We rent cleaning equipment to hospitals, and they keep asking for something that disinfects a room by itself between patients. I want a self-driving UV-C disinfection robot that also spreads a fine disinfectant fog, and cleans the air while people are around. Our units get hard use: a van every week (count on 3 g jolts), trolleys running into them, staff with ten minutes' training. We'd build 300 a year, and parts with tooling should stay under 9,000 euros a unit.

UV has to reach all round, at least 150 microwatts per square centimetre at 1 m. The lamps must go out without help from software when someone comes near, and their glass mustn't be exposed on the move. Carry 3 litres of disinfectant and give at least 1 litre an hour, released 1.3 m up or higher so that it settles over beds. On the move it should be under 1.25 m tall, so people see over it, and under 600 mm across. For the air, an H13 filter and 40 cubic metres an hour. It runs four hours on a charge with the lamps lit half of the time, then fills up within eight hours on our 29 V, 8 A docks.

It drives at 0.9 m/s, takes 1 in 12 ramps and 5 mm door sills, and weighs no more than 95 kg dry, for the tail lifts. A 100 N push at 1.44 m while it works mustn't topple it. Whatever people grab to push it takes 300 N downward, and they must be able to push it with a flat battery. Our fitters need to reach filters, fuses and the battery's plug in five minutes with hand tools.

**Design reasoning**

**Short on the move, tall at work**

The fog must leave at 1.3 m, but the robot may travel only 1.25 m tall, so it has to grow. The other cases are a ramp with a full tank, a shove at full height, 3 g in the van and 300 N on the handle.

I budget 75 kg dry. Added up by groups it comes to more: base 37, battery 12, frame, shells and lamp housings 22, fog, air and electronics 8, neck and head 6, so 85 kg. I size the drive for 85 kg. The mean load is 320 W, and a 25.6 V, 51 Ah battery holds 1306 Wh, or 4.1 hours.

**Lamps that turn their backs**

Fixed lamps round a column need no motors, but they travel with their glass exposed. I put the lamps in housings that turn 180 degrees: a white door on one side, a mirror with two 36 W lamps on the other.

Each housing sweeps 72 mm about an axis 165 mm from the robot's centre. Four of them would leave gaps of 233 - 144 = 89 mm, too narrow for the tank (130) or the air duct (96). Three leave 286 - 144 = 142 mm, and the gaps take lift, fog unit and air unit.

A housing weighs under 2.5 kg, so its inertia is under 2.5 x 0.072² = 0.013 kg m². Reaching 45 degrees a second in 0.2 s takes 0.05 N m; the servo gives 1 N m through 20:30 gears. At the 1.4 N m peak that is 19 N at the door's edge, mild for fingers. Two 608 bearings carry the housing. Its ballasts ride behind the mirror, so only two 24 V wires pass the hollow upper pivot.

**A neck on a screw**

The neck rises 400 mm and carries the head and a seventh lamp of 24 W, which sinks below the shoulder for travel. A belt would need a brake; a Tr12 x 3 screw should hold itself. The 3000 rpm motor drives it through 17 and 85 teeth: 600 rpm x 3 mm = 30 mm/s. At 0.095 N m and 35% screw efficiency it can lift 0.095 x 5 x 2π x 0.35 / 0.003 = 348 N. With its carriage the neck weighs about 65 N, and I rate the lift at 200 N. Two 15 mm rails on an aluminium mast take the side loads. Downward the motor is limited to 50 N, so the window's edge closes with 50 + 65 = 115 N, plus what the rotor's momentum adds, still to be calculated. When the neck stalls on the way down, the controller raises it again, to free a finger.

**Fog without puddles**

A hose to the head would sag when the neck is down and collect condensate. Instead, a polished stainless sleeve slides inside an HDPE riser, and drips run back to the tank. With the neck up, 51 mm of sleeve is still inside. A pump feeds a 1.2 L/h ultrasonic atomiser in a chamber on the tank, and a blower carries the fog to eight outlets. Tank and pipes are HDPE, which stands peroxide and can be welded.

**Air through the third gap**

The duct stacks sensors, a 90 mm square H13 cartridge, a drying heater, a plasma cell, the carbon that takes out its ozone, and an 80 mm fan. I expect about 50 m³/h. A room cleaner's several hundred would need a duct that does not fit between the housings.

**Standing up to a shove**

Casters further out would help, but at y = 200 they would swivel out to 228 + 46 = 274 mm, past the 250 mm base. At (110, 140) they reach 178 + 46 = 224, just inside the apron. So I add weight low down, and let the steel apron's rim land before the robot goes over. Four solid steel caster risers, 105 x 75 x 40, weigh 2.4 kg each. The rim wears a UHMW-PE strip 6 mm off the floor.

At about 4 degrees of tilt the weight has 212 mm of lever left and the push at the head's rim 1460 mm: 834 x 212 / 1460 = 121 N. At 75 kg it would be 107 N.

**Wheels that keep their grip**

With rigid wheels between four casters, a dip would lift the drive. Each wheel hangs on a swing arm of milled aluminium. The spring gives 1.7 N/mm x 41.5 mm = 71 N, times 153/100 for the lever, plus about 30 N of drive weight: 140 N a wheel.

The ramp takes 863 N x 0.083 = 72 N, plus about 13 N of rolling drag. The gearboxes give 2 x 5 / 0.0825 = 121 N rated, and the tyres grip 140 N at a friction of 0.5. Two 6003 bearings carry the axle; the wheel's centre lies 3 mm outboard of the outer one's middle, so the gearbox carries torque only. A knob releases both brakes for pushing.

**Stopping, and lamps out**

Five presence sensors form one closed loop that holds the lamp contactor in; a person or a broken wire drops it. The stop button cuts drives, lamps and fog. From 1 m/s the robot needs about 0.6 m: 0.2 for reaction and 0.4 for braking, which takes load off the trailing drive wheels. Down a 1 in 12 ramp gravity takes 0.81 of the 1.25 m/s², and braking needs 1.1 m, so the controller must slow it there, to a speed not yet set. The drop sensors lead the casters by only 200 - 124 = 76 mm, so at speed the depth camera has to find steps. Near mapped stairs it slows to 0.1 m/s, to stop in 0.02 + 0.004 = 0.024 m. If it meets the edge at 45 degrees, these sensors leave only 76 - 62 = 14 mm of travel, so two more sit outboard of the front casters and leave 55 - 9 = 46 mm. The worst edge for the casters, at 36 degrees, leaves 76 - 45 = 31 mm. At the rear the overflow valve takes the place of such a sensor, so near stairs the robot backs only along the way it came. At more than 64 degrees a drive wheel can reach the edge before the robot stops, so no route runs along mapped stairs.

**Three hundred a year**

Injection moulds for the large shells would eat the cost target, so these are vacuum formed in ABS and ASA, with draft and seams that let them leave their tools. Only the fog outlet, 2,400 a year, earns an injection mould; the tank is rotationally moulded. Frame plates are laser cut, with bearing seats bored in one set-up; posts and bars are sawn. Camera bracket, air duct and mirrors are laser cut and bent. Pivots, axles and seals' seats are turned. Drives, lamps, rails, battery, computer and sensors are bought.

**Cables, assembly, service**

Looms climb through bushed holes in the deck, along mast and posts. The neck's loop hangs in a trough beside the air duct. The wires in the lamp housings have PTFE insulation, which stands UV.

Drives, casters, battery and electrics go on the welded chassis first. The frame is built aside on dowels and bolted on, then tank, duct, neck and housings. The top plate drops over the shafts and its bearings follow from above. Shells, filters, head and skirt come last.

Four screws open the rear cover to main and branch fuses, boards and battery plug. Two screws open the filter door, and two standoffs behind it free the duct's lid.

**Check against the brief**

- Across: met, 527 mm turning circle over the handle, for 600.
- Travelling height: met, 1137 mm over the screw heads, and 1165 mm with the deck raised for the larger battery. Fog height: met, 1495 mm.
- Dry mass: met at 85 kg of 95, though 10 kg over my budget. Not shown with the larger battery: 88 kg, to which the wider apron and raised frame have to be added.
- UV: to be tested; I estimate 180 microwatts per square centimetre. Lamps aged below 150 / 180 = 83% miss the need, so a change interval must be set from measured ageing. Glass covered on the move: met.
- Lamps out without software: missed if the one lamp contactor welds shut; a second must go in series, and room for it be found. Sensor coverage to be tested.
- Tank: not shown on the level, as 3 L at the overflow leaves nothing for the moulding's scatter, and missed on a ramp, where a full tank can spill some through it. The overflow must sit higher and draw from the middle of the tank, where a slope leaves the level as it is; how its pipe gets there inside the closed moulding has to be worked out. A taller tank would hit the lowered carriage. Sloshing is to be tested. Fog rate: 1.2 L/h at the atomiser; delivery to be tested.
- Air: the cartridge is H13. With bare sides the lid could let up to 3% of the air in behind it, so foam strips inside its flanges seal on the duct's outer sides, clear of the filters' own foam frames. Flow, leakage and the ozone left after the carbon are to be tested; until then only the cartridge counts as H13.
- Four hours: missed once the battery has aged; 4.1 works out only for a new one drained to the end, and that is to be tested. Aged to 80%, it needs 1280 / 0.8 / 25.6 = 62.5 Ah, 3 kg more and, at 125 x 62.5 / 51 = 153 mm high, a deck raised by 28 mm; charging still replaces 50 Ah. How frame, shells and looms rise with the deck has to be worked out.
- Charging: to be tested; 51 / 8 = 6.4 hours at full current, and the taper at the end and the computer's draw come on top.
- Speed: met, 1.04 m/s for 0.9. Ramp: met on pull on the slope itself, 85 of 121 N; at a sharp foot the strip slides on the floor, which is to be tested.
- Sill: the strip clears it by 1 mm as drawn; tolerances and caster wear have yet to be set against that. From rest two casters need about 194 N to climb it, more than the 121 N rated, so it needs a run-up or the motors' peak torque; to be tested. Grip may cap that at 140 N, so from rest the controller backs it off for a run-up.
- Push: missed at the worst place. Straight pushes take about 116 to 121 N, but over a caster blocked pointing outward I estimate 95 to 103 N. The front casters already lift at about half the rated push. The apron's rim must reach further out by the casters; how far has to be worked out with the ramps.
- Handle: to be tested. Bending is 39 MPa at the first bolt, but twist could bring it to about 110, close to yield for 6061-T4, in which it is bent. So it is aged afterwards to T6, which yields at about 240.
- Pushing without power: the knob frees both wheels; the effort is to be tested.
- 3 g: battery straps of 2 mm would bend at 176 MPa, and with the larger battery at 176 x 15 / 12 = 220, close to the 235 at which their steel yields. They are 3 mm thick, which brings that down to 220 x (2 / 3)² = 98. The rest is to be tested.
- Five-minute access: missed for the four lamp fuses, which sit on the mast behind the front shell; to be tested for the rest. The lamp fuses must move to the electrics tray, on end at its rear edge to be within reach, with more wires up the mast; how these pass the boards and the deck has to be worked out.
- Trolleys: a 3 mm steel band behind the safety edges is there for low knocks; band and shells are to be tested.
- Ten minutes' training: to be tested with hospital staff.
- Cost: not costed; parts and tooling must be priced against 9,000 euros a unit. Formed shells, cut plate and bought drives serve it.

UV-C also ages the plastics that it reaches, so how long paint shields them is to be tested, and the screw's self-locking with an acetal nut needs proof.

The model that follows doesn't yet have the second lamp contactor, the wider apron, the overflow from the tank's middle, the lamp fuses' new place, or the larger battery with its raised deck; all five hold up its release.

design.py (build123d, millimetres) builds the pieces and their assembly, and ends with product, the parts list, where each made piece names the folder of its shop programs. Part 1 of 5:

FILE: design.py
"""Hospital disinfection robot: a differential-drive base, three turning UV-C lamp housings, a lifting neck with a fog head, and an air filter."""

import contextlib
import functools
import math
from collections import defaultdict, namedtuple

from build123d import *


# Bearings (angles round the robot) count from the front, -y, toward +x. Rows are (radius, height, corner radius).

# ---- Skin: heights count from the floor
WALL, SEAM, HEAD_SEAM = 3, 1, 2
BASE_R, BODY_R, NECK_R, HEAD_R, CROWN_R = 250, 200, 82.5, 179, 82
APRON_Z, SKIRT_Z, BAND_Z, COVER_Z, WAIST_Z, COLLAR_Z, SHOULDER_Z = 8, 42, 88, 122, 304, 922, 937
BOWL_Z, RIM_Z, CAP_TOP = 1345, 1441, 1511
APRON_ROWS = [(234, 0), (229, SKIRT_Z, 9), (0, SKIRT_Z)]
WEAR_SOLE, WEAR_LEG, WEAR_GRIP, WEAR_CORNER = 2, 1.5, 8, 0.5  # the wear strip round the apron's rim
SKIRT_ROWS = [(0, SKIRT_Z), (BASE_R - 2, SKIRT_Z, 14), (BASE_R + 0.5, 100)]
COVER_ROWS = [(BASE_R + 1, 105), (BASE_R - 1, 202, 40), (BODY_R + 0.5, 272, 60), (BODY_R - 0.5, 320, 10), (0, 320)]
BROW_ROWS, BROW_Y = [(112, 200), (106, 250, 22), (66, 278, 30), (0, 278)], -122
BOWL_ROWS = [(0, BOWL_Z), (NECK_R, BOWL_Z, 6.5), (NECK_R + 1.5, 1375, 42), (HEAD_R - 0.5, 1428, 22), (HEAD_R + 1, 1456)]
CAP_ROWS = [(HEAD_R + 1, 1428), (HEAD_R - 1.5, 1479, 10), (117, CAP_TOP, 24), (0, CAP_TOP)]
CROWN_WALL, CROWN_SPACER, BOARD_T = 2, 20, 1.6
CROWN_TOP = CAP_TOP + BOARD_T + CROWN_SPACER + CROWN_WALL
CROWN_ROWS = [(CROWN_R + 1.5, 1500), (CROWN_R - 0.5, CROWN_TOP, 4), (0, CROWN_TOP)]
POD_Y, POD_W, POD_FOOT, POD_CORNER, POD_TAPER = -150, 240, 386, 108, 30  # the pod's outline where it starts, inside the body
POD_AXIS = 200  # its face and slope are turned about an upright line this far behind the robot's axis
POD_FACE = [(418, 250), (423, 700, 300), (451, 980), (0, 980)]
POD_ROOF = [(480, 250), (480, 784), (380, SHOULDER_Z, 30), (0, SHOULDER_Z)]
POD_SEAM_R, POD_SEAM_W = 422.3, 1.5  # the line across the pod: its floor, about the pod's axis
POD_BLEND, POD_EDGE, SHOULDER_EDGE = 12, 14, 11
WINDOW_Z, WINDOW_H, WINDOW_W, WINDOW_CORNER = 595, 540, 144, 5
SIDE_WINDOW_X, SIDE_WINDOW_Y = 123, -29.5  # the two upright edges of a side window
NECK_WINDOW_Z, NECK_WINDOW_H, NECK_WINDOW_W = 1130, 370, 68
LIDAR_SLOT_Z, LIDAR_SLOT_H, LIDAR_SLOT_ARC, LIDAR_SLOT_END = 217, 20, 52, 40
VENT_SLOTS, VENT_ARC, VENT_END = [(384, 7), (330, 4)], 16, 20  # the fog blower's air inlets: (foot, height)
ROSE_Z, ROSE_RINGS, ROSE_PITCH, ROSE_HOLE = 450, 5, 9, 3  # the round field of holes above them
NECK_VENT_ANGLE, NECK_VENT_Z = 30, 1325
FILTER_WINDOW_W, FILTER_DOOR_ARC, INLET_SLOTS, INLET_SLOT_W, INLET_PITCH = 108, 30, 9, 6, 2.6  # pitch in degrees
REAR_COVER_Y = 130  # where the base's rear cover parts from the rest
SEALING_WASHER, WASHER_SQUEEZED = (3.8, 8, 1.5), 1.25  # under its screws, where the formed wall's thickness scatters
SEAM_STRIP, SEAM_STRIP_R, SEAM_STRIP_ANGLE = (30, 4), 194.4, 88.8
STOP_Z, START_Z, CAMERA_Z, FLANK_Y, FLANK_SENSOR_Z, FLANK_HOLE_Z = 892, 783, 570, -193, 620, 700
CAMERA_SLOT, BEZEL, BEZEL_WINDOW = (74, 22), (86, 30), (68, 16)
OUTLET_R, OUTLET_D, OUTLET_H, OUTLET_STEM, OUTLET_ANGLES = 147, 50, 5.5, 13, [22.5 + 45 * k for k in range(8)]
EDGE_Z, EDGE_H, EDGE_PROUD, EDGE_ARC = 60, 20, 10, 112
HANDLE_Z, HANDLE_H, HANDLE_T, HANDLE_Y, HANDLE_STRAIGHT = 893, 22, 10, 14, 66
HANDLE_BENDS = [(150, 50), (264, 80), (150, 50)]  # radius, angle
HANDLE_X = 150 * (1 - math.cos(math.radians(50))) + 264 * math.sin(math.radians(40))
HANDLE_BOLTS_Y, HANDLE_SPACER = (38, 62), (8.4, 16, 35)  # the bolts clamp steel spacers, not the shell
BRACKET_X = HANDLE_X - HANDLE_T / 2 - HANDLE_SPACER[2]
GRILLE_R, GRILLE_SLOT = range(108, 169, 10), (64, 5)  # air outlet in the shoulder

# ---- Base
PLATE_T, CHASSIS_Z, CHASSIS_R = 8, 130, 242
FLOOR_Z = CHASSIS_Z + PLATE_T
BAND_T, BAND_FOOT, BAND_H, BAND_ARC, BAND_ROW_Z = 3, 58, 80, 359.8, 105  # it reaches down behind the safety edges and takes their knocks
SONAR_ANGLES, CONTACT_ANGLES, SWITCH_ANGLE, RELEASE_ANGLE, DRAIN_ANGLE, EDGE_LEAD_ANGLES = (-150, -50, -16, 16, 50, 150), (173, 187), 160, -160, -134, (6, 186)
WHEEL_R, WHEEL_W, TRACK = 82.5, 36, 380
ARM_X, ARM_T, PIVOT_Y, NOSE_Y, SPRING_Y, TAIL_Z, SWING = 156, 20, -100, -130, 53, -14, 6
ARM_OUTLINE = [(-138, -12, 8), (-95, -12, 20), (-24, -33, 30), (67, -33, 6), (67, TAIL_Z), (33, TAIL_Z, 6), (33, 33, 32), (-16, 33, 30), (-88, 12, 20), (-138, 12, 8)]
PILOT_D, GEARBOX_PCD, WHEEL_PCD, PIN_D, BUSH_D = 40, 52, 31, 10, 12
CLEVIS_W, CLEVIS_GAP, CLEVIS_Y, CLEVIS_FOOT, CLEVIS_ROOF = 37, 20.4, (-138, -86), -13.5, 19.1
HUB_SEAT_R = 17.49  # N7 seats for 6003 bearings, 17 x 35 x 10
HUB_ROWS = [(HUB_SEAT_R + 0.5, -6), (19.5, -6), (19.98, -5.5), (19.98, 0), (31, 0), (31, 6), (21, 6), (21, 25.5), (20.5, 26),
            (HUB_SEAT_R + 0.5, 26), (HUB_SEAT_R, 25.5), (HUB_SEAT_R, 16), (15, 16), (15, 4), (HUB_SEAT_R, 4), (HUB_SEAT_R, -5.5)]
AXLE_ROWS = [(5, -14), (8, -14), (8.5, -13.5), (8.5, 26), (10.5, 26), (10.5, 28), (21, 28), (21, 36), (10, 36), (10, 38.5), (9.5, 39), (5, 39)]
AXLE_GROOVE, AXLE_KEY = (8.1, -7.1, -6), (3, 6.4)  # DIN 471 17 groove: root radius, from, to; DIN 6885 keyway: width, reach
PIN_ROWS, PIN_GROOVE = [(0, -40.5), (4.5, -40.5), (4.98, -40), (4.98, 0), (7, 0), (7, 3), (0, 3)], (4, -38.2, -37.1)
# Soft springs load each drive wheel with 140 N, enough for its rated torque, and leave 560 N on the casters
SPRING_D, SPRING_WIRE, SPRING_COILS, SPRING_FREE, SEAT_T, SEAT_H = 25, 2.2, 10, 99, 2, 10
SPRING_FITTED = CHASSIS_Z - WHEEL_R - TAIL_Z - 2 * SEAT_T
SEAT_ROWS = [(2.75, 0), (13.5, 0), (13.5, SEAT_T), (9.75, SEAT_T), (9.75, SEAT_H - 1), (8.75, SEAT_H), (2.75, SEAT_H)]
CASTER_X, CASTER_Y, CASTER_H, CASTER_R, TRAIL, CASTER_HOLES = 110, 140, 90, 30, 16, (19, 24)  # as far out as they can swivel inside the apron
CASTER_PLATE, RISER_L, RISER_W, RISER_H = (50, 60), 105, 75, 40
RISER_ENDS = (CASTER_PLATE[0] / 2 - RISER_L, CASTER_PLATE[0] / 2)  # inboard and outboard of the caster's axis
PILLAR_D, APRON_PILLAR_D, APRON_PILLAR_H = 20, 16, CHASSIS_Z - SKIRT_Z - WALL
BELLY_D, CASTER_ROOM, WHEEL_ROOM = 370, 96, (TRACK + WHEEL_W + 6, 164, 16)
BATTERY, STRAP_X, STRAP_W, STRAP_FOOT_Y, STRAP_LIP, STRAP_T, STEEL_T = (300, 184, 125), 70, 30, 107, 30, 3, 2
TRAY_Z, TRAY_R, TRAY_BACK, TRAY_WALL = 208, 232, -132, (350, 30)
BUSH_ROWS = [(3.1, -1.8), (7.7, -1.8), (8, -1.5), (8, 0), (12, 0), (12, 2), (3.1, 2)]
CONTACT_ROWS = [(0, -20), (2.4, -20), (3, -19.4), (3, 0), (9, 0), (9, 2), (0, 2)]
BOARD_SIZE, BOARD_HOLE, BOARD_LIFT, BOARDS_AT = (140, 88), (65, 39), 45, {"power": (-72, 148), "control": (72, 148)}
ELECTRICS_HALF = [(53, 103, 3), (53, 119, 3), (87, 119, 3), (87, 103, 3), (143, 103, 3), (143, 193, 3), (110, 213, 3), (72, 213, 3), (72, 195, 3), (38, 195, 3), (38, 235, 3)]
ELECTRICS_Z = FLOOR_Z + PLATE_T

# ---- Frame and lift
DECK_Z, TOP_Z, FRAME_R = 282, 876, 194
DECK_TOP, TOP_TOP = DECK_Z + PLATE_T, TOP_Z + PLATE_T
FRAME_H = TOP_Z - DECK_TOP
FOG_SIDE, AIR_SIDE = -120, 120
POST, POST_X, POST_R = 20, 80, 160
MAST_W, MAST_T, MAST_Y, MAST_BOLT_X = 130, 10, -118, 52
STROKE, SCREW_Y, SCREW_LEAD, RAIL_X, RAIL_Z, RAIL_L, RAIL_PITCH = 400, -100, 3, 35, 404, 470, 40
LIFT_TEETH, DRUM_TEETH, MODULE, BACKLASH = (17, 85), (20, 30), 1, 0.08
MOTOR_Y = SCREW_Y - MODULE * sum(LIFT_TEETH) / 2
LIFT_PINION_HUB, DRUM_GEAR_HUB = (6, 14, 8), (7, 16, 9)  # bore (the drum gear's is a hexagon), outside, length
LIFT_GEAR_Z, LIFT_GEAR_W, LIFT_PINION_W, LIFT_HUB_D, LIFT_HEX = 272, 8, 10, 12, 6.5
CARRIAGE_Z, CARRIAGE_H, CARRIAGE_BACK, CARRIAGE_WING, NUT_D, END_X = 824, 35, -102, 12.5, 22, 58
CARRIAGE_HALF = [(14, -115, 4), (14, CARRIAGE_BACK, 5.5), (64, CARRIAGE_BACK), (64, CARRIAGE_BACK + CARRIAGE_WING), (14, CARRIAGE_BACK + CARRIAGE_WING, 5.5), (14, -47, 4)]
BUFFER_AT, BUFFER_H, BUFFER_POST_D = (-END_X, -96), 15, 12
BUFFER_POST_H, OVERTRAVEL = CARRIAGE_Z - STROKE - BUFFER_H - DECK_TOP, TOP_Z - BUFFER_H - CARRIAGE_Z - CARRIAGE_H
BEARING_BLOCK = (56, 32, 18)
SEAT_608, SHOULDER_608, SEAT_DEPTH, THRUST_SEAT = 21.99, 18, 6, 14  # M7 seats for 608 bearings, 8 x 22 x 7
SLIP_SEAT_608 = 22.02  # G7 seats in the deck: the lamp housings' lower bearings slide in, and their weight keeps them there
LEAD_IN, DOWEL, DOWEL_PRESS, DOWEL_SLIP, DOWEL_PROUD = 0.5, (4, 16), 3.98, 4.03, 9  # ISO 2338 dowels
WAY_D, NECK_WAY_D, GROMMET_D, LINER_D, WIPER_T = 27, 17, 10, 5, 2
CARRIAGE_COUNTERBORE, BLOCK_COUNTERBORE = (11, 10), (9, 5.5)  # across, deep
BLOCK_W, BLOCK_H, BLOCK_BACK, BLOCK_BOLT_R = 24, 14, 172, 182
FRONT_BLOCKS, REAR_BLOCKS, UPPER_BLOCKS = (-80, -35, 35, 80), (114, -160, 160), (-80, 80, -160, 160)
COVER_BLOCKS, COVER_BLOCK_R, COVER_BOLT_R = (-113, -65, 65, 113), (222, 246.85), 232
CAMERA_BACK = -191

# ---- Lamp housings: -y of a housing is its lamp side
DRUM_ANGLES, DRUM_R = {"left": 60, "right": -60, "rear": 180}, 165
DRUM_Z, DRUM_H, DRUM_PLATE_T, DRUM_HALF = 328, 534, 6, 66
BAR, BAR_X, BAR_Y, BAR_H = 12, 25, 12, DRUM_H - 2 * DRUM_PLATE_T
DOOR_T, DOOR_ARC, MIRROR_T = 2, 40, 1
MIRROR_PATH = [(DRUM_HALF, -15), (53, BAR_Y - BAR / 2), (-53, BAR_Y - BAR / 2), (-DRUM_HALF, -15)]
HOLDER_Z, CLIP_Z, SPACER_Z, HOLDER_DEPTH = 803, 410, 371, 24
LAMP_STRAP, LAMP_STRAP_EDGE, LAMP_STRAP_T = (104, 70), 9, 2
BALLAST, BALLASTS_Z, BALLAST_BOLTS, MIRROR_WAYS = (34, 130, 22), (540, 720), [(0, -55), (0, 55)], [(0, 834), (13, 826), (-13, 826)]
PIVOT_BOLT_X, SERVO_Y, DRUM_GEAR_Z, DRUM_GEAR_W, SERVO_SPLINE = 12.5, MODULE * sum(DRUM_TEETH) / 2, 895, 6, (25, 5.4, 5.9)  # 25T servo spline: teeth, root, tips
SPLINE_FOOT, SHAFT_PLAY, HEX_PLAY = DRUM_GEAR_Z - TOP_TOP, 0.04, 0.12  # the drum gear's set screw takes up the hexagon's play
SPLINE_TOP, PIVOT_HEX_Z = SPLINE_FOOT + DRUM_GEAR_W - 0.2, DRUM_GEAR_Z - DRUM_GEAR_HUB[2] - DRUM_Z - DRUM_H
LOWER_PIVOT_ROWS = [(0, -4), (4.5, -4), (4.9, -3.6), (4.9, 0), (18, 0), (18, 4), (6, 4), (6, 37), (4, 37), (4, 43.5), (3.5, 44), (0, 44)]
UPPER_PIVOT_ROWS = [(LINER_D / 2, -4), (4.5, -4), (4.9, -3.6), (4.9, 0), (18, 0), (18, 4), (6, 4), (6, 12), (4, 12), (4, 39.5), (3.5, 40), (LINER_D / 2, 40)]

# ---- Fog and air units: places are (across, out from the axis) on their own side
TANK_W, TANK_ENDS, TANK_H, TANK_WALL, TANK_EDGE, TANK_STRAP_R = 130, (-22, 123), 128, 4, 10, 40
DRIP_H, DRIP_T, DRIP_GAP = 10, 2, 2
TANK_Z = DECK_TOP + DRIP_T
TANK_TOP = TANK_Z + TANK_H
CHAMBER_AT, FILLER_AT, LEVEL_AT, SUCTION_AT, DRIP_OUTLET_AT, HOSE_NOTCH_AT = (-18, 138), (40, 118), (-25, 70), (42, 142), (30, 174), (45, 182)
TANK_PORTS = {"drain": (52, 15), "overflow": (41, 110)}  # bearing on the tank's outer end, height; it overflows at 3 L, 15 under the fog's pipes
STUB, STUB_R, ELBOW_R, ELBOW_DROP, LEVEL_HOLE = (10, 1.5, 0, 22), 51, 77, 16, 20
CHAMBER_D, CHAMBER_H, CHAMBER_FLOOR, WEIR_Y, BLEED_D = 100, 200, 14, 25, 1.5
CHAMBER_ROWS = [(45, 0), (CHAMBER_D / 2, 0), (CHAMBER_D / 2, CHAMBER_H), (46.7, CHAMBER_H), (46, CHAMBER_H - 2), (46, CHAMBER_H - 20), (45, CHAMBER_H - 20)]
CHAMBER_LID_ROWS = [(8, -18), (45, -18), (45.85, -17), (45.85, 0), (CHAMBER_D / 2, 0), (CHAMBER_D / 2, 4), (10, 4), (10, 23), (9, 24), (8, 24)]
CHAMBER_GROOVE, FEED_AT, LEAD_AT, BLOWER_REACH = (43.6, -13.8, -10), (28, 0), (-28, 0), 52  # O-ring 87 x 3
ATOMISER, ATOMISER_Y, ATOMISER_BOLTS, DISC_DEPTH = (70, 36, 28), -11, [(9, -35), (-9, -35)], 35  # the weir keeps the discs so deep under the liquid
RISER, SLEEVE, FILLER = (40, 2, 414, 910), (30, 1.5, 859, 1448), (20, 2, 412, 905)  # tubes: outside, wall, foot, top
WEIR, TUBE_LEAD = (32, 2, RISER[2], TANK_TOP + CHAMBER_FLOOR + ATOMISER[2] + DISC_DEPTH), (0.7, 2.5)  # lead-in for O-rings, ISO 3601-2: deep, long
FLANGE_D, FLANGE_T, RISER_WAY = 56, 3, 51
FUNNEL_ROWS = [(10.25, -10), (15, -10), (15, 4), (24, 11), (24, 23), (20, 23), (20, 32), (16.8, 32), (16, 30.5), (16, 12), (8, 4), (8, 0), (10.25, 0)]
PLUG_ROWS = [(0, -12), (15, -12), (15.85, -11), (15.85, 0), (20, 0), (23, 2.5), (23, 3.5), (22.5, 4), (0, 4)]
FUNNEL_GROOVE, PLUG_GROOVE = (11.65, -6.4, -3.6), (14.35, -7.4, -4.6)  # O-rings 20 x 2 and 28 x 2
MOUTH_SEAL = (40, 48, 9)  # sponge ring on the funnel's ledge, squeezed by a third: bore, outside, free height
GLAND_ROWS, GLAND_GROOVE = [(15.2, -12), (17.5, -12), (18.04, -11), (18.04, 0), (21, 0), (21, 15), (20, 16), (16.2, 16), (15.2, 13)], (16.65, 6, 8.8)
MANIFOLD_Z, MANIFOLD_GROOVE = 1426, (16.65, 7.6, 10.4)
MANIFOLD_ROWS = [(16, 0), (35, 0), (35, 58), (10, 58), (10, 82), (0, 82), (0, 52), (15.2, 52), (15.2, 0.8)]
HOSE_D, HOSE_BORE, HOSE_START, HOSE_DROP, HOSE_BEND, HOSE_END_R = 16, 12, 6, 22, 24, 27
BLOWER_PLATE, BLOWER_PLATE_Z, BLOWER_AT, PUMP_AT = (174, 80), 700, (-33, 702), (36, 710)
DUCT_W, DUCT_BACK, DUCT_FRONT, DUCT_T, AIR_R, AIR_BORE, FAN_HOLES = 96, 90, 184, 1.5, 138, 76, 35.75  # 80 mm fan frame
LID_SEAL = (12, 2)  # foam strips between the lid's flanges and the duct's sides: width, thickness when squeezed by a third
DUCT_H, LID_FRONT, SHELF_LEG, SHELF_TAB, INLET, INLET_Z = FRAME_H - 1, DUCT_FRONT + 0.5 + DUCT_T, 16, (30, 17), (80, 46), 376
# Upward with the air: sensors, H13 filter, drying heater, plasma cell, the carbon that takes out its ozone, fan
DUCT_FLOOR_Z, FILTER_Z, FILTER_H, HEATER_Z, PLASMA_Z, PLASMA_H, CARBON_H, FAN_Z = 346, 420, 120, 580, 625, 140, 35, 836
CARBON_Z = PLASMA_Z + PLASMA_H
FILTER_W, FAN_H, LEAD_D = 90, 38, 3
FAN_SEAL = (77, 95, 6)  # foam frame, squeezed between fan and duct: free opening, outside, height
GUARD, GUARD_AT = (68, 330), (134, 565)  # along the air duct's side: out from the axis, height
LEADS_Z = {"heater": HEATER_Z + 12, "plasma": PLASMA_Z + 12, "fan": FAN_Z + 12, "air": INLET_Z}

# ---- Neck
NECK_Z, NECK_FOOT_T, NECK_PLATE_R = CARRIAGE_Z + CARRIAGE_H, 10, NECK_R - WALL - 0.2
COLUMN_W, COLUMN_T, COLUMN_Y, COLUMN_BOLT_X = 60, 20, -36, 22
COLUMN_Z = NECK_Z + NECK_FOOT_T
COLUMN_H, COLUMN_FACE = BOWL_Z - PLATE_T - COLUMN_Z, COLUMN_Y - COLUMN_T / 2
NECK_MIRROR_PATH = [(36, -69), (36, COLUMN_FACE), (-36, COLUMN_FACE), (-36, -69)]
NECK_HOLDER_Z, NECK_CLIPS_Z, NECK_LEAD = 1303, (1020, 1215), (36, -58, 1323)
HEAD_POST, HEAD_BOARD_R, NECK_CABLE = 44, 70, (23, 50)

PITCH = {3: 0.5, 4: 0.7, 5: 0.8, 6: 1, 8: 1.25, 12: 1.5}  # M12 is the cable gland's fine thread
UP, DOWN, FRONT, BACK, RIGHT, LEFT = (0, 0, 1), (0, 0, -1), (0, -1, 0), (0, 1, 0), (1, 0, 0), (-1, 0, 0)
CUT, KEEP = Mode.SUBTRACT, Mode.INTERSECT


# ---- Places

def around(angle, r, across=0):
    """The point r out from the robot's axis at a bearing, and so far across."""
    return tuple(Vector(across, -r).rotate(Axis.Z, angle))[:2]


def corners(x, y, y0=0):
    return [(i * x, y0 + j * y) for i in (1, -1) for j in (-1, 1)]


def pair(x, *rest):
    return [(x, *rest), (-x, *rest)]


def circle_of(pcd, count=4, first=45):
    return [around(first + 360 * k / count, pcd / 2) for k in range(count)]


def each(centres, pattern):
    return [(x + u, y + v) for x, y in centres for u, v in pattern]


def level(points, z):
    return [(x, y, z) for x, y in points]


def facing(point, way):
    """A place whose z axis points that way."""
    return Plane(origin=point, z_dir=way).location


def on_slope(a, b, z, angle=0, y=0):
    """The place at height z on the turned face from row a to row b, with its z axis out of the face."""
    r = a[0] + (b[0] - a[0]) * (z - a[1]) / (b[1] - a[1])
    return Pos(0, y) * Rot(0, 0, angle) * Plane((0, -r, z), x_dir=RIGHT, z_dir=(0, a[1] - b[1], a[0] - b[0])).location


def on_band(angle, z=BAND_ROW_Z):
    return Rot(0, 0, angle) * facing((0, -CHASSIS_R - BAND_T, z), FRONT)


def on_tank_end(port, r):
    """In the tank's own coordinates, r out from the middle of its outer end: z out of the wall, y up."""
    angle, z = TANK_PORTS[port]
    return Pos(0, -TANK_ENDS[1], z) * Rot(0, 0, angle) * Plane.XZ.offset(r).location


STOP_AT = on_slope(*POD_ROOF[1:3], STOP_Z, y=POD_AXIS)
START_AT = on_slope(*POD_FACE[1:3], START_Z, y=POD_AXIS)
BEZEL_AT = on_slope(*POD_FACE[:2], CAMERA_Z, y=POD_AXIS)
FLANK_X = POD_W / 2 - (POD_Y - FLANK_Y) * math.tan(math.radians(POD_TAPER))
FLANKS = {z: [facing((s * FLANK_X, FLANK_Y, z), around(s * (90 - POD_TAPER), 1)) for s in (1, -1)] for z in (FLANK_SENSOR_Z, FLANK_HOLE_Z)}
CAP_SLOPE = math.atan2(CAP_ROWS[2][1] - CAP_ROWS[1][1], CAP_ROWS[1][0] - CAP_ROWS[2][0])
OUTLET_Z = CAP_ROWS[1][1] + (CAP_ROWS[1][0] - OUTLET_R) * math.tan(CAP_SLOPE)
OUTLETS_AT = [on_slope(*CAP_ROWS[1:3], OUTLET_Z, a) for a in OUTLET_ANGLES]
HOSE_Z = OUTLET_Z - HOSE_DROP * math.cos(CAP_SLOPE) - HOSE_BEND * (1 - math.sin(CAP_SLOPE))
CROWN_SENSORS_AT = [on_slope(*CROWN_ROWS[:2], CAP_TOP + 11, a) for a in DRUM_ANGLES.values()]

EDGE_LEADS_AT = [on_slope(*SKIRT_ROWS[1:], EDGE_Z + EDGE_H / 2, a) for a in EDGE_LEAD_ANGLES]
REAR_LUGS = [*pair(131, 232.2, FLOOR_Z), *pair(REAR_BLOCKS[-1], BLOCK_BOLT_R, DECK_TOP)]  # bearing, their screw's radius, foot
REAR_COVER_SCREWS_AT = [on_slope(*(COVER_ROWS[:2] if z < DECK_Z else COVER_ROWS[2:4]), z + BLOCK_H / 2, a) for a, _, z in REAR_LUGS]
LUG_FACE = Pos(0, 0, -DECK_TOP) * on_slope(*COVER_ROWS[2:4], DECK_TOP + BLOCK_H / 2) * Pos(0, 0, -WALL)
ROSE = [(0, 0), *(p for k in range(1, ROSE_RINGS + 1) for p in circle_of(2 * k * ROSE_PITCH, 6 * k, 0))]
ROSE_AT = [Rot(0, 0, FOG_SIDE + math.degrees(u / BODY_R)) * facing((0, -BODY_R, ROSE_Z + v), FRONT) for u, v in ROSE]
CHAMBER_SCREWS_AT = [Rot(0, 0, a) * facing((0, -CHAMBER_D / 2, -5), FRONT) for a in (45, 225)]
SOCKETS = {  # where the looms plug into the boards
    "power": {"battery": (0, -27), "dock": (-14, -31), "switch": (28, 36), "buttons": (48, -37), "drive coil": (28, -37), "lamp coil": (-50, -37), "computer": (-30, -36),
              "loads": (58, 2), "link": (64, 22)},
    "control": {"heater": (-52, -36), "mist": (-38, -36), "plasma": (-24, -36), "fan": (-11, -36), "pump": (2, -36), "fog": (15, -36), "limits": (31, -36), "lift": (49, -36),
                "loads": (-63, 0), "link": (-64, 22), "sensors": (-44, 38), "driver": (-26, 38), "computer": (-12, 38), "battery": (1, 38), "level": (15, 38), "air": (32, 38),
                "head": (50, 38), "pod": (64, 22), "left servo": (64, 5), "right servo": (64, -8), "rear servo": (64, -21)},
    "head": {"neck": around(AIR_SIDE, 34), **{side: around(angle, 46) for side, angle in DRUM_ANGLES.items()}}}

# ---- Hole patterns, shared by the pieces that they join
PILLARS = [*pair(110, -120), *pair(162, 86)]  # the battery passes between the rear pair
CASTERS = corners(CASTER_X, CASTER_Y)
CASTER_BOLTS = corners(*CASTER_HOLES)
CLEVIS_BOLTS_Y = (-128, -96)
SKIRT_POSTS = [*corners(188, 104), (0, -205), (0, 205)]
TRAY_POSTS = [*pair(132, -180), *pair(165, -150)]
LIDAR_BOLTS, COMPUTER_Y, DRIVER_AT, FUSES, ELECTRICS_BOLTS = pair(40, -165), -167, (72, 157), [(0, 204), (0, 224)], pair(92, 204)
CONTACTORS, DROP_SENSORS, OVERFLOW_AT = [(-40, 157), (-100, 157)], corners(48, 200), (-169, 122)
SIDE_DROPS = pair(165, -115)  # drop sensors outboard of the front casters, turned by 90 degrees
MOTOR_CLIPS = pair(8, 160)
COMPUTER_EARS, DRIVER_EARS, CONTACTOR_EARS, FUSE_EARS, DROP_EARS = corners(35, 71), pair(55, 0), [(0, -21), (0, 21)], pair(32, 0), pair(16, 0)
BALLAST_EARS, LIMIT_EARS, SPEAKER_EARS, SPEAKER_Y = [(0, -70), (0, 70)], [(0, -12), (0, 12)], pair(30, 0), -135
BOARD_POSTS, DROP_BOLTS = each(BOARDS_AT.values(), corners(*BOARD_HOLE)), each(DROP_SENSORS, DROP_EARS) + each(SIDE_DROPS, [(v, u) for u, v in DROP_EARS])
POSTS = [around(side, POST_R, x) for side in (FOG_SIDE, AIR_SIDE) for x in (POST_X, -POST_X)]
FRAME_BOLTS = [*POSTS, *pair(MAST_BOLT_X, MAST_Y - MAST_T / 2)]
MAST_DOWEL_X, POST_DOWEL, THRUST_DOWELS = 35, 5.5, [(17, 10), (-17, -10)]
MAST_DOWELS = pair(MAST_DOWEL_X, MAST_Y - MAST_T / 2)
DECK_DOWELS = [*MAST_DOWELS, *each([(0, SCREW_Y)], THRUST_DOWELS), *(around(side, POST_R - POST_DOWEL, x + POST_DOWEL) for side in (FOG_SIDE, AIR_SIDE) for x in (POST_X, -POST_X))]
DRUM_AXES = [around(a, DRUM_R) for a in DRUM_ANGLES.values()]
SERVO_EARS = [(-14, 0), (34, 0)]
THRUST_BOLTS, MOTOR_BOLTS, NUT_BOLTS, NECK_BOLTS = pair(21, 0), pair(16, 0), pair(15, 5), [(0, -72), (0, -56)]
GUIDE_BOLTS = corners(12.5, 12.5)  # MGN15H block
RAIL_HOLES_Z = [15 + RAIL_PITCH * k for k in range(12)]
RAIL_BOLTS_Z = [RAIL_Z + z for z in RAIL_HOLES_Z]
NECK_BALLAST_AT, LAMP_FUSES_AT = (42, 635), (0, 800)
LIMITS_Z = (CARRIAGE_Z + 30, CARRIAGE_Z - STROKE + 5)
CAMERA_FEET, CAMERA_BOLTS = (-49, 49), (-22.5, 22.5)
TANK_FEET, DUCT_FEET = pair(TANK_W / 2 + 17, -TANK_STRAP_R), pair(DUCT_W / 2 + 10, -130)
HANDLE_BRACKET_BOLTS = [(169, 24), (169, 74)]
GUARD_BOLTS, GUARD_TIES = [(POST_R, 440), (POST_R, 690)], [(r, z) for r in (128, 144) for z in (630, 670)]
SHOULDER_POSTS = [around(a, r) for a, r in (*pair(30, 150), *pair(158, 130))]
HEAD_POSTS, FLANGE_BOLTS, COLUMN_BOLTS = corners(HEAD_POST, HEAD_POST), circle_of(44, 3, 60), pair(COLUMN_BOLT_X, COLUMN_Y)
BLOWER_PLATE_BOLTS, UNIT_BOLTS = corners(POST_X, 28, BLOWER_PLATE_Z), [(0, -16), (0, 16)]
SHELVES = [(DUCT_FLOOR_Z, 1), (FILTER_Z, 1), (FILTER_Z + FILTER_H + 1, -1), (HEATER_Z, 1), (PLASMA_Z, 1), (CARBON_Z + CARBON_H + 1, -1), (FAN_Z, 1)]  # face, and which way it looks
SHELF_HOLE_Z = -10
SHELF_SCREWS = [(-AIR_R + y, z + way * SHELF_HOLE_Z) for z, way in SHELVES for y in (-20, 20)]
DOOR_SCREWS = [(0, z + SHELF_HOLE_Z) for z in (DUCT_FLOOR_Z, FAN_Z)]
FAN_BOLTS, AIR_SENSORS_X = [(FAN_HOLES, FAN_HOLES), (-FAN_HOLES, -FAN_HOLES)], (-28, 0, 28)
DECK_WAYS = [*pair(62, -160), *(around(AIR_SIDE, 106, x) for x in (66, -66)), around(FOG_SIDE, 128, -86)]  # for the looms
SHOULDER_HOLES = [(2 * NECK_R + 4, (0, 0)), (41, around(FOG_SIDE, *FILLER_AT[::-1]))]
CHASSIS_WAYS = [(0, -108), *pair(54, 211), (-160, 114)]

Bore = namedtuple("Bore", "at along d depth tap blind sink ream", defaults=[False])


def plain(d, points, depth, along=DOWN, sink=0):
    return [Bore(tuple(p), along, d, depth, False, False, sink) for p in points]


def tapped(d, points, depth, along=DOWN, blind=False):
    return [Bore(tuple(p), along, d, depth, True, blind, 0) for p in points]


def reamed(d, points, depth, along=DOWN, blind=False):
    return [Bore(tuple(p), along, d, depth, False, blind, round(d + 2 * LEAD_IN), True) for p in points]


def dowel_seats(points, along):
    return reamed(DOWEL_SLIP, points, DOWEL_PROUD + 2, along, True)


def square_to(d, places, depth=WALL + 1, blind=False):
    """Holes square to a curved wall."""
    return [Bore(tuple(p.position), tuple(-p.z_axis.direction), d, depth, False, blind, 0) for p in places]


def end_taps(d, points, length, depth):
    return tapped(d, level(points, 0), depth, UP, True) + tapped(d, level(points, length), depth, DOWN, True)


def plate_holes(t, taps={}, clear={}, sunk={}):
    """Holes through a plate that lies on z = 0, by size."""
    return ([h for d, at in taps.items() for h in tapped(d, level(at, t), t)] + [h for d, at in clear.items() for h in plain(d, level(at, t), t)]
            + [h for (d, sink), at in sunk.items() for h in plain(d, level(at, t), t, sink=sink)])


def mast_taps(d, points):
    return tapped(d, [(x, 0, z - DECK_TOP) for x, z in points], MAST_T, FRONT)


NECK_SCREWS_AT = [Rot(0, 0, a) * facing((0, -NECK_R, NECK_FOOT_T / 2), FRONT) for a in DRUM_ANGLES.values()]
PORTS_AT = [Rot(0, 0, a) * facing((0, -35, HOSE_Z - MANIFOLD_Z), FRONT) for a in OUTLET_ANGLES]
HOLES = {
    "chassis_plate": plate_holes(PLATE_T, {
        4: [*TRAY_POSTS, *MOTOR_CLIPS, *((v, COMPUTER_Y + u) for u, v in COMPUTER_EARS)],
        5: [*corners(STRAP_X, STRAP_FOOT_Y), *pair(ARM_X, SPRING_Y), *each(CASTERS, CASTER_BOLTS), *ELECTRICS_BOLTS, *(around(a, r) for a, r, _ in REAR_LUGS[:2])]},
        {4.5: [around(a, COVER_BOLT_R) for a in COVER_BLOCKS], 6.6: [p for y in CLEVIS_BOLTS_Y for p in pair(ARM_X, y)]},
        {(6.6, 13.5): SKIRT_POSTS}) + plain(9, level(PILLARS, 0), PLATE_T, UP, 18),
    "electrics_tray": plate_holes(PLATE_T, {3: BOARD_POSTS, 4: [*each([DRIVER_AT], DRIVER_EARS), *each(FUSES, FUSE_EARS), *each(CONTACTORS, CONTACTOR_EARS)]}, {5.5: ELECTRICS_BOLTS}),
    "bumper_band": (square_to(16.3, [on_band(a, BAND_ROW_Z - BAND_FOOT) for a in (*SONAR_ANGLES, *CONTACT_ANGLES, SWITCH_ANGLE, RELEASE_ANGLE, DRAIN_ANGLE)])
                    + square_to(GROMMET_D, [on_band(a, EDGE_Z + EDGE_H / 2 - BAND_FOOT) for a in EDGE_LEAD_ANGLES])),
    "caster_riser": plain(5.5, level(CASTER_BOLTS, RISER_H), RISER_H),
    "swing_arm": plain(5.5, [(ARM_T / 2, y, z) for y, z in circle_of(GEARBOX_PCD)], ARM_T, LEFT) + tapped(5, [(0, SPRING_Y, TAIL_Z)], 10, blind=True),
    "pivot_bracket": tapped(6, [(0, y, CHASSIS_Z - WHEEL_R) for y in CLEVIS_BOLTS_Y], 15, blind=True),
    "hub_housing": plain(5.5, level(circle_of(GEARBOX_PCD), 0), 6, UP),
    "wheel_axle": tapped(5, level(circle_of(WHEEL_PCD), 36), 8),
    "deck_pillar": end_taps(8, [(0, 0)], DECK_Z - FLOOR_Z, 20),
    "apron_pillar": end_taps(6, [(0, 0)], APRON_PILLAR_H, 15),
    "skirt": [h for d, at in ((6.6, SKIRT_POSTS), (4.5, DROP_BOLTS), (10.2, [OVERFLOW_AT])) for h in plain(d, level(at, SKIRT_Z), WALL, UP)] + square_to(GROMMET_D + 2, EDGE_LEADS_AT),
    "apron": plain(6.6, level(SKIRT_POSTS, SKIRT_Z), WALL) + tapped(3, level(DROP_BOLTS, SKIRT_Z), WALL) + plain(10.2, [(*OVERFLOW_AT, SKIRT_Z)], WALL),
    "rear_cover": square_to(4.5, REAR_COVER_SCREWS_AT),
    "cover_lug": plain(5.5, [(0, -BLOCK_BOLT_R, 0)], BLOCK_H, UP) + tapped(4, [LUG_FACE.position], 14, tuple(-LUG_FACE.z_axis.direction)),
    "buffer_post": end_taps(4, [(0, 0)], BUFFER_POST_H, 11),
    "cover_block": plain(5, [(0, -COVER_BOLT_R, 0)], BLOCK_H, UP),  # for a heat-set insert M4
    "deck": plate_holes(PLATE_T, {
        4: [*(around(FOG_SIDE, -y, x) for x, y in TANK_FEET), *(around(AIR_SIDE, -y, x) for x, y in DUCT_FEET)],
        5: [*(around(a, BLOCK_BOLT_R) for a in FRONT_BLOCKS + REAR_BLOCKS), *((x, SCREW_Y) for x, _ in THRUST_BOLTS)]},
        {3.4: [(x, MOTOR_Y) for x, _ in MOTOR_BOLTS], 4.5: [BUFFER_AT], 5.5: FRAME_BOLTS}, {(9, 18): PILLARS}) + reamed(DOWEL_PRESS, level(DECK_DOWELS, PLATE_T), PLATE_T),
    "top_plate": plate_holes(PLATE_T, {
        3: [*(around(a, DRUM_R - SERVO_Y, x) for a in DRUM_ANGLES.values() for x, _ in SERVO_EARS), *((x, SPEAKER_Y) for x, _ in SPEAKER_EARS)],
        4: [*SHOULDER_POSTS, BUFFER_AT],
        5: [*(around(a, BLOCK_BOLT_R) for a in UPPER_BLOCKS), *(p for x, y in HANDLE_BRACKET_BOLTS for p in pair(x, y))]},
        {5.5: FRAME_BOLTS}) + reamed(DOWEL_PRESS, level(MAST_DOWELS, PLATE_T), PLATE_T),
    "mast": (end_taps(5, pair(MAST_BOLT_X, -MAST_T / 2), FRAME_H, 15)
             + dowel_seats(pair(MAST_DOWEL_X, -MAST_T / 2, 0), UP) + dowel_seats(pair(MAST_DOWEL_X, -MAST_T / 2, FRAME_H), DOWN)
             + mast_taps(3, [*(p for z in RAIL_BOLTS_Z for p in pair(RAIL_X, z)), *((END_X, z + v) for z in LIMITS_Z for _, v in LIMIT_EARS)])
             + mast_taps(4, [*each([NECK_BALLAST_AT], BALLAST_EARS), *each([LAMP_FUSES_AT], FUSE_EARS), *((0, CAMERA_Z + v) for v in CAMERA_FEET)])),
    "frame_post": (end_taps(5, [(0, 0)], FRAME_H, 15) + tapped(4, [(0, -POST / 2, z - DECK_TOP) for _, z in BLOWER_PLATE_BOLTS[:2]], 11, BACK, True)
                   + tapped(4, [(-POST / 2, 0, z - DECK_TOP) for _, z in GUARD_BOLTS], 11, RIGHT, True) + dowel_seats([(POST_DOWEL, POST_DOWEL, 0)], UP)),
    "bearing_block": plain(5.5, level(THRUST_BOLTS, 0), BEARING_BLOCK[2], UP) + reamed(DOWEL_SLIP, level(THRUST_DOWELS, 0), BEARING_BLOCK[2], UP),
    "carriage": (plain(3.4, [(x + u, CARRIAGE_BACK + CARRIAGE_WING, CARRIAGE_H / 2 + v) for x in (RAIL_X, -RAIL_X) for u, v in GUIDE_BOLTS], CARRIAGE_WING, FRONT)
                 + tapped(4, [(x, SCREW_Y + y, 0) for x, y in NUT_BOLTS], 12, UP, True) + plain(6.6, level(NECK_BOLTS, 0), CARRIAGE_H, UP)),
    "shell_block": plain(5.5, [(0, -BLOCK_BOLT_R, 0)], BLOCK_H, UP),
    "handle_bracket": plain(5.5, level(HANDLE_BRACKET_BOLTS, 9), 18) + tapped(8, [(BRACKET_X, y, 0) for y in HANDLE_BOLTS_Y], 22, LEFT),
    "handle_foot": plain(HANDLE_SPACER[1] + 0.2, [(HANDLE_X - HANDLE_T / 2, y, 0) for y in HANDLE_BOLTS_Y], 34, LEFT),
    "handle": [h for s in (1, -1) for h in plain(8.5, [(s * (HANDLE_X + HANDLE_T / 2), y, 0) for y in HANDLE_BOLTS_Y], HANDLE_T, (-s, 0, 0))],
    "drum_plate": plate_holes(DRUM_PLATE_T, clear={4.5: pair(PIVOT_BOLT_X, 0), 5.5: pair(BAR_X, BAR_Y), 10: [(0, 0)]}),
    "drum_bar": end_taps(5, [(0, 0)], BAR_H, 13) + tapped(3, [(0, -BAR / 2, z - DRUM_Z - DRUM_PLATE_T) for z in (HOLDER_Z, CLIP_Z, SPACER_Z)], BAR, BACK),
    "pivot": tapped(4, pair(PIVOT_BOLT_X, 0, 0), 4, UP),
    "drum_gear": tapped(3, [(0, 8, -5)], 5, FRONT),
    "lift_pinion": tapped(3, [(7, 0, -4)], 5, LEFT),
    "tank": ([h for d, (x, r) in ((RISER[0] + 0.2, (0, 0)), (WEIR[0] + 0.2, (CHAMBER_AT[0], CHAMBER_AT[1] - WEIR_Y)), (FILLER[0] + 0.2, FILLER_AT), (LEVEL_HOLE, LEVEL_AT), (GROMMET_D, SUCTION_AT))
              for h in plain(d, [(x, -r, TANK_H)], TANK_WALL + 1)] + square_to(STUB[0] + 0.2, [on_tank_end(port, TANK_W / 2) for port in TANK_PORTS], TANK_WALL + 1)),
    "fog_chamber": square_to(3.2, [Pos(0, 0, CHAMBER_H) * p for p in CHAMBER_SCREWS_AT], 5),
    "chamber_floor": square_to(2.3, [Pos(x, y, CHAMBER_FLOOR) for x, y in ATOMISER_BOLTS], 9, True),
    "chamber_lid": [h for d, at in ((6, FEED_AT), (12, LEAD_AT)) for h in tapped(d, [(*at, 4)], 22)] + square_to(2.3, [p * Pos(0, 0, -4) for p in CHAMBER_SCREWS_AT], 8, True),
    "weir_pipe": plain(BLEED_D, [(WEIR[0] / 2, 0, TANK_TOP + CHAMBER_FLOOR + 1 - WEIR[2])], WEIR[1] + 1, LEFT),
    "drip_tray": plain(STUB[0] + 0.2, [(DRIP_OUTLET_AT[0], -DRIP_OUTLET_AT[1], DRIP_T)], DRIP_T),
    "manifold": (square_to(10, PORTS_AT, 22) + square_to(HOSE_D - 0.6, PORTS_AT, 9, True)
                 + tapped(5, [(0, 0, CAP_TOP - WALL - MANIFOLD_Z)], 16, blind=True)),
    "neck_foot": (plate_holes(NECK_FOOT_T, {6: NECK_BOLTS}, {6.6: COLUMN_BOLTS})
                  + [h for a in DRUM_ANGLES.values() for h in tapped(3, [(*around(a, NECK_PLATE_R), NECK_FOOT_T / 2)], 9, (*around(a, -1), 0), True)]),
    "neck_top_plate": plate_holes(PLATE_T, {3: FLANGE_BOLTS, 4: HEAD_POSTS}, sunk={(6.6, 13.5): COLUMN_BOLTS}),
    "neck_column": end_taps(6, pair(COLUMN_BOLT_X, 0), COLUMN_H, 18) + tapped(3, [(0, -COLUMN_T / 2, z - COLUMN_Z) for z in (NECK_HOLDER_Z, *NECK_CLIPS_Z)], 12, BACK, True),
    "neck_shell": square_to(3.4, NECK_SCREWS_AT) + square_to(5, [Rot(0, 0, NECK_VENT_ANGLE) * facing((0, -NECK_R, NECK_VENT_Z - NECK_Z), FRONT)]),
    "front_shell": square_to(22.3, [STOP_AT, START_AT]) + square_to(10.2, FLANKS[FLANK_SENSOR_Z]) + square_to(5, FLANKS[FLANK_HOLE_Z]),  # IEC 60947-5-1 D22
    "rear_shell": [h for s in (1, -1) for h in plain(HANDLE_SPACER[1] + 2, [(s * (BODY_R - 2), y, HANDLE_Z) for y in HANDLE_BOLTS_Y], 16, (-s, 0, 0))] + square_to(ROSE_HOLE, ROSE_AT),
    "shoulder_cover": plain(4.5, level(SHOULDER_POSTS, SHOULDER_Z), WALL),
    "head_bowl": plain(4.5, level(HEAD_POSTS, BOWL_Z), WALL, UP) + plain(14, [(*NECK_CABLE, BOWL_Z)], WALL, UP),
    "head_cap": (plain(4.5, level(HEAD_POSTS, CAP_TOP), WALL) + plain(5.5, [(0, 0, CAP_TOP)], WALL) + plain(14, [(*NECK_CABLE, CAP_TOP)], WALL)
                 + square_to(OUTLET_STEM + 0.5, OUTLETS_AT)),
    "crown": plain(4.5, level(HEAD_POSTS, CROWN_TOP), CROWN_WALL) + square_to(10.2, CROWN_SENSORS_AT),
}


# ---- Sketches and features; the features act on the part that is being built

def outline(rows):
    """A polygon through (x, y) or (x, y, corner radius)."""
    with BuildSketch() as sketch:
        add(Face(Wire.make_polygon([row[:2] for row in rows])))
        for row in rows:
            if len(row) > 2:
                fillet(sketch.vertices().sort_by_distance((*row[:2], 0))[0], row[2])
    return sketch.sketch


def inset(rows, wall):
    """The rows moved to their left by a wall."""
    ways = [(Vector(b[:2]) - Vector(a[:2])).normalized() for a, b in zip(rows, rows[1:])]
    moved = []
    for row, before, after in zip(rows, [ways[0], *ways], [*ways, ways[-1]]):
        point = Vector(row[:2]) + Vector(UP).cross(before + after) * (wall / (1 + before.dot(after)))
        moved.append((point.X, point.Y, *(r - math.copysign(wall, before.cross(after).Z) for r in row[2:])))
    return moved

def strip(points, t):
    """The section of a bent sheet that lies left of the points, with an inside radius of one thickness."""
    turns = [(Vector(b) - Vector(a)).cross(Vector(c) - Vector(b)).Z for a, b, c in zip(points, points[1:], points[2:])]
    rows = [points[0], *((*p, 2 * t if turn > 0 else t) for p, turn in zip(points[1:], turns)), points[-1]]
    return outline(rows + inset(rows, t)[::-1])


def hat(half, high, foot, t):
    """The section of a strap over something 2 x half wide."""
    return strip([(-foot, 0), (-half, 0), (-half, high), (half, high), (half, 0), (foot, 0)], t)


def disc(d, at=(0, 0)):
    return Pos(*at) * Face(Wire.make_circle(d / 2))


def slot(length, width, turn=0):
    with BuildSketch() as sketch:
        SlotOverall(length, width, rotation=turn)
    return sketch.sketch


def panel(w, h, r):
    with BuildSketch() as sketch:
        RectangleRounded(w, h, r)
    return sketch.sketch


def arc_slot(angle, half, r, end):
    with BuildSketch() as sketch:
        SlotArc(Edge.make_three_point_arc(*(around(angle + k * half, r) for k in (-1, 0, 1))), 2 * end)
    return sketch.sketch


def symmetric(half):
    return outline(half + [(-x, *rest) for x, *rest in half[::-1]])


def servo_spline(play):
    count, *sizes = SERVO_SPLINE
    return outline([around(180 * k / count, (sizes[k % 2] + play) / 2) for k in range(2 * count)])


def teeth(count):
    """A 20 degree involute gear with a tooth on +x."""
    pitch_r = MODULE * count / 2
    base_r, root_r, tip_r = pitch_r * math.cos(math.radians(20)), pitch_r - 1.25 * MODULE, pitch_r + MODULE
    involute = lambda r: math.tan(a := math.acos(min(base_r / r, 1))) - a
    half = lambda r: math.degrees((math.pi * MODULE / 2 - BACKLASH) / (2 * pitch_r) + involute(pitch_r) - involute(r))
    start_r, edges = max(base_r, root_r), []
    for k in range(count):
        point = lambda r, side, tooth=k: Vector(r, 0).rotate(Axis.Z, 360 * tooth / count + side * half(r))
        edges += [Edge.make_three_point_arc(*(point(r, side) for r in (start_r, pitch_r, tip_r))) for side in (-1, 1)]
        edges += [Edge.make_line(point(root_r, side), point(start_r, side)) for side in (-1, 1) if start_r > root_r]
        edges += [Edge.make_three_point_arc(*(point(tip_r, side) for side in (-1, 0, 1))), Edge.make_line(point(root_r, 1), point(root_r, -1, k + 1))]
    return Face(Wire(edges))


def spin(rows, mode=Mode.ADD, at=Pos()):
    revolve(at * (Plane.XZ * outline(rows)), Axis(at.position, at.z_axis.direction), mode=mode)


def pad(sketch, z0, z1, mode=Mode.ADD, plane=Plane.XY):
    extrude(plane.offset(z0) * sketch, z1 - z0, dir=plane.z_dir, mode=mode)


def rod(d, z0, z1, at=(0, 0), mode=Mode.ADD, plane=Plane.XY):
    pad(disc(d, at), z0, z1, mode, plane)


def block(xs, ys, zs, mode=Mode.ADD):
    pad(outline([(xs[0], ys[0]), (xs[1], ys[0]), (xs[1], ys[1]), (xs[0], ys[1])]), *zs, mode)


def pierce(d, points, z0, z1, plane=Plane.XY):
    extrude([plane.offset(z0) * disc(d, p) for p in points], z1 - z0, dir=plane.z_dir, mode=CUT)


def lead_in(d, places):
    """Chamfers the mouths of bores; each place's z axis points out of its bore."""
    r = d / 2
    for at in places:
        spin([(0, -2 * LEAD_IN), (r - LEAD_IN, -2 * LEAD_IN), (r + 2 * LEAD_IN, LEAD_IN), (0, LEAD_IN)], CUT, at)


def groove(size, mouth_r, at=Pos()):
    root_r, z0, z1 = size
    spin([(root_r, z0), (mouth_r, z0), (mouth_r, z1), (root_r, z1)], CUT, at)


def drill(holes):
    """Threads are plain at their major diameter; a blind one has three pitches of core hole and the drill's point under it."""
    tools = []
    for h in holes:
        r = h.d / 2
        rows = [(0, -2), (h.sink / 2, -2), (h.sink / 2, 0), (r, h.sink / 2 - r)] if h.sink else [(0, -2), (r, -2)]
        if h.blind and h.tap:
            core, deep = r - PITCH[h.d] / 2, h.depth + 3 * PITCH[h.d]
            rows += [(r, h.depth), (core, h.depth), (core, deep), (0, deep + 0.6 * core)]
        else:
            rows += [(r, h.depth), (0, h.depth + 0.6 * r * h.blind)]
        tools.append(facing(h.at, h.along) * Solid.revolve(Plane.XZ * Face(Wire.make_polygon(rows)), 360, Axis.Z))
    add(tools, mode=CUT)


def turned(rows, wall=0, y=0):
    """The solid inside a turned skin, or inside its wall, about an upright axis at y."""
    rows = inset(rows, wall)
    closed = [(0, rows[0][1])] * (rows[0][0] > 1) + rows + [(0, rows[-1][1])] * (rows[-1][0] > 1)
    with BuildPart() as part:
        spin(closed, at=Pos(0, y) * Rot(0, 0, 90))
    return part.part


def trim(z0, z1, ys=(-300, 300)):
    block((-300, 300), ys, (z0, z1), KEEP)


# ---- Skin: most of these pieces have their origin on the floor, on the robot's axis

@functools.cache
def base_form(wall):
    """The flared base with the brow over the lidar."""
    with BuildPart() as part:
        add(turned(COVER_ROWS, wall))
        add(turned(BROW_ROWS, wall, BROW_Y))
    return part.part


def creases(shape):
    """The sharp edges between waist and shoulder."""
    sides = defaultdict(list)
    for face in shape.faces():
        for edge in face.edges():
            sides[edge].append(face.normal_at(edge @ 0.5))
    return [e for e, n in sides.items() if len(n) == 2 and n[0].get_angle(n[1]) > 5 and WAIST_Z < (e @ 0.5).Z < SHOULDER_Z + 20]


@functools.cache
def body_form(wall):
    """The round body with the pod blended into its front."""
    flank = wall / math.cos(math.radians(POD_TAPER))
    with BuildPart() as part:
        with BuildSketch(Plane.XZ.offset(-POD_Y)):
            with Locations((0, POD_FOOT + flank)):
                RectangleRounded(POD_W - 2 * flank, 800, POD_CORNER - flank, align=(Align.CENTER, Align.MIN))
        extrude(amount=110, taper=POD_TAPER)
        add(turned([(BODY_R, WAIST_Z - 40), (BODY_R, 1250)], wall))
        add(turned(POD_FACE, wall, POD_AXIS), mode=KEEP)
        fillet([e for e in creases(part.part) if math.hypot((e @ 0.5).X, (e @ 0.5).Y) < BODY_R + 1], POD_BLEND + wall)
        fillet(creases(part.part), POD_EDGE - wall)
        add(turned(POD_ROOF, wall, POD_AXIS), mode=KEEP)
        fillet(creases(part.part), SHOULDER_EDGE - wall)
    return part.part


def belly_opening():
    """Room for the motors, wheels and swivelling casters"""
    with BuildSketch() as sketch:
        Circle(BELLY_D / 2)
        with Locations(*CASTERS):
            Circle(CASTER_ROOM / 2)
        RectangleRounded(*WHEEL_ROOM)
    return sketch.sketch


def grille():
    return [Rot(0, 0, AIR_SIDE) * Pos(0, -r) * slot(*GRILLE_SLOT) for r in GRILLE_R]


def make_apron():
    """A steel pan on six pillars: it carries the skirt, and its rim, shod with the wear strip, meets the floor and stops the robot when a hard push tilts it."""
    with BuildPart() as part:
        add(turned(APRON_ROWS))
        trim(APRON_Z, BAND_Z)
        add(turned(APRON_ROWS, WALL), mode=CUT)
        pad(belly_opening(), APRON_Z, BAND_Z, CUT)
        drill(HOLES["apron"])
    return part.part


def make_skirt():
    with BuildPart() as part:
        add(turned(SKIRT_ROWS))
        trim(APRON_Z, BAND_Z)
        add(turned(SKIRT_ROWS, WALL), mode=CUT)
        pad(belly_opening(), APRON_Z, BAND_Z, CUT)
        drill(HOLES["skirt"])
    return part.part


def make_bumper_band():
    with BuildPart() as part:
        with BuildSketch(Plane.XZ):
            with Locations((CHASSIS_R, 0)):
                Rectangle(BAND_T, BAND_H, align=Align.MIN)
        revolve(axis=Axis.Z, revolution_arc=BAND_ARC)
        drill(HOLES["bumper_band"])
    return part.part


def make_base_cover():
    with BuildPart() as part:
        add(base_form(0))
        trim(COVER_Z, WAIST_Z, (-300, REAR_COVER_Y - SEAM))  # the seam at the waist lets the covers leave their tools
        add(base_form(WALL), mode=CUT)
        pad(arc_slot(0, LIDAR_SLOT_ARC, BASE_R, LIDAR_SLOT_END), LIDAR_SLOT_Z, LIDAR_SLOT_Z + LIDAR_SLOT_H, CUT)
    return part.part


def make_rear_cover():
    """Four screws from outside open fuses, boards and the battery's plug; with the electrics tray and two straps out, the battery slides out backward."""
    with BuildPart() as part:
        add(turned(COVER_ROWS))
        trim(COVER_Z, WAIST_Z, (REAR_COVER_Y, 300))
        add(turned(COVER_ROWS, WALL), mode=CUT)
        drill(HOLES["rear_cover"])
    return part.part


def make_seam_strip():
    """Bonded behind the front shell's side edge; it laps under the rear shell and backs onto a frame post."""
    with BuildPart() as part:
        Box(*SEAM_STRIP, WINDOW_H)
    return part.part


def make_front_shell():
    with BuildPart() as part:
        add(body_form(0))
        trim(WAIST_Z + SEAM, COLLAR_Z, (-300, -SEAM / 2))  # side seams
        add(body_form(WALL), mode=CUT)
        for x, z in pair(SIDE_WINDOW_X + WINDOW_W / 2, WINDOW_Z):
            pad(Pos(x, z) * panel(WINDOW_W, WINDOW_H, WINDOW_CORNER), -SIDE_WINDOW_Y, BODY_R, CUT, Plane.XZ)
        pad(Pos(0, CAMERA_Z) * slot(*CAMERA_SLOT, 90), BODY_R, BASE_R, CUT, Plane.XZ)
        groove((POD_SEAM_R, FLANK_HOLE_Z - POD_SEAM_W / 2, FLANK_HOLE_Z + POD_SEAM_W / 2), POD_SEAM_R + 5, Pos(0, POD_AXIS))
        drill(HOLES["front_shell"])
    return part.part


def make_rear_shell():
    with BuildPart() as part:
        rod(2 * BODY_R, WAIST_Z + SEAM, COLLAR_Z)
        rod(2 * (BODY_R - WALL), WAIST_Z, COLLAR_Z, mode=CUT)
        trim(WAIST_Z, SHOULDER_Z, (SEAM / 2, 300))
        pad(Pos(0, WINDOW_Z) * panel(WINDOW_W, WINDOW_H, WINDOW_CORNER), -BASE_R, 0, CUT, Plane.XZ)
        pad(Pos(0, WINDOW_Z) * panel(FILTER_WINDOW_W, WINDOW_H, WINDOW_CORNER), 0, BASE_R, CUT, Plane.XZ.rotated((0, 0, AIR_SIDE)))
        for z, high in VENT_SLOTS:
            pad(arc_slot(FOG_SIDE, VENT_ARC, BODY_R + VENT_END / 2, VENT_END), z, z + high, CUT)
        drill(HOLES["rear_shell"])
    return part.part


def make_filter_door():
    """Flush in the rear shell, as high as the lamp doors; two screws open it for a change of both cartridges."""
    with BuildPart() as part:
        with BuildSketch(Rot(0, 0, -90 - FILTER_DOOR_ARC / 2) * Plane.XZ.location):
            with Locations((BODY_R - DOOR_T, DRUM_Z)):
                Rectangle(DOOR_T, DRUM_H, align=Align.MIN)
        revolve(axis=Axis.Z, revolution_arc=FILTER_DOOR_ARC)
        for k in range(INLET_SLOTS):
            pad(Pos(0, INLET_Z) * slot(INLET[1], INLET_SLOT_W, 90), LID_FRONT, BASE_R, CUT, Plane.XZ.rotated((0, 0, INLET_PITCH * (k - INLET_SLOTS // 2))))
        pierce(4.5, DOOR_SCREWS, LID_FRONT, BASE_R, Plane.XZ)
    return part.part


def make_shoulder_cover():
    with BuildPart() as part:
        add(body_form(0))
        trim(COLLAR_Z + SEAM, SHOULDER_Z + 10)  # the seam under the shoulder
        add(body_form(WALL), mode=CUT)
        for opening in [*(disc(*hole) for hole in SHOULDER_HOLES), *grille()]:
            pad(opening, COLLAR_Z, SHOULDER_Z + 1, CUT)
        drill(HOLES["shoulder_cover"])
    return part.part
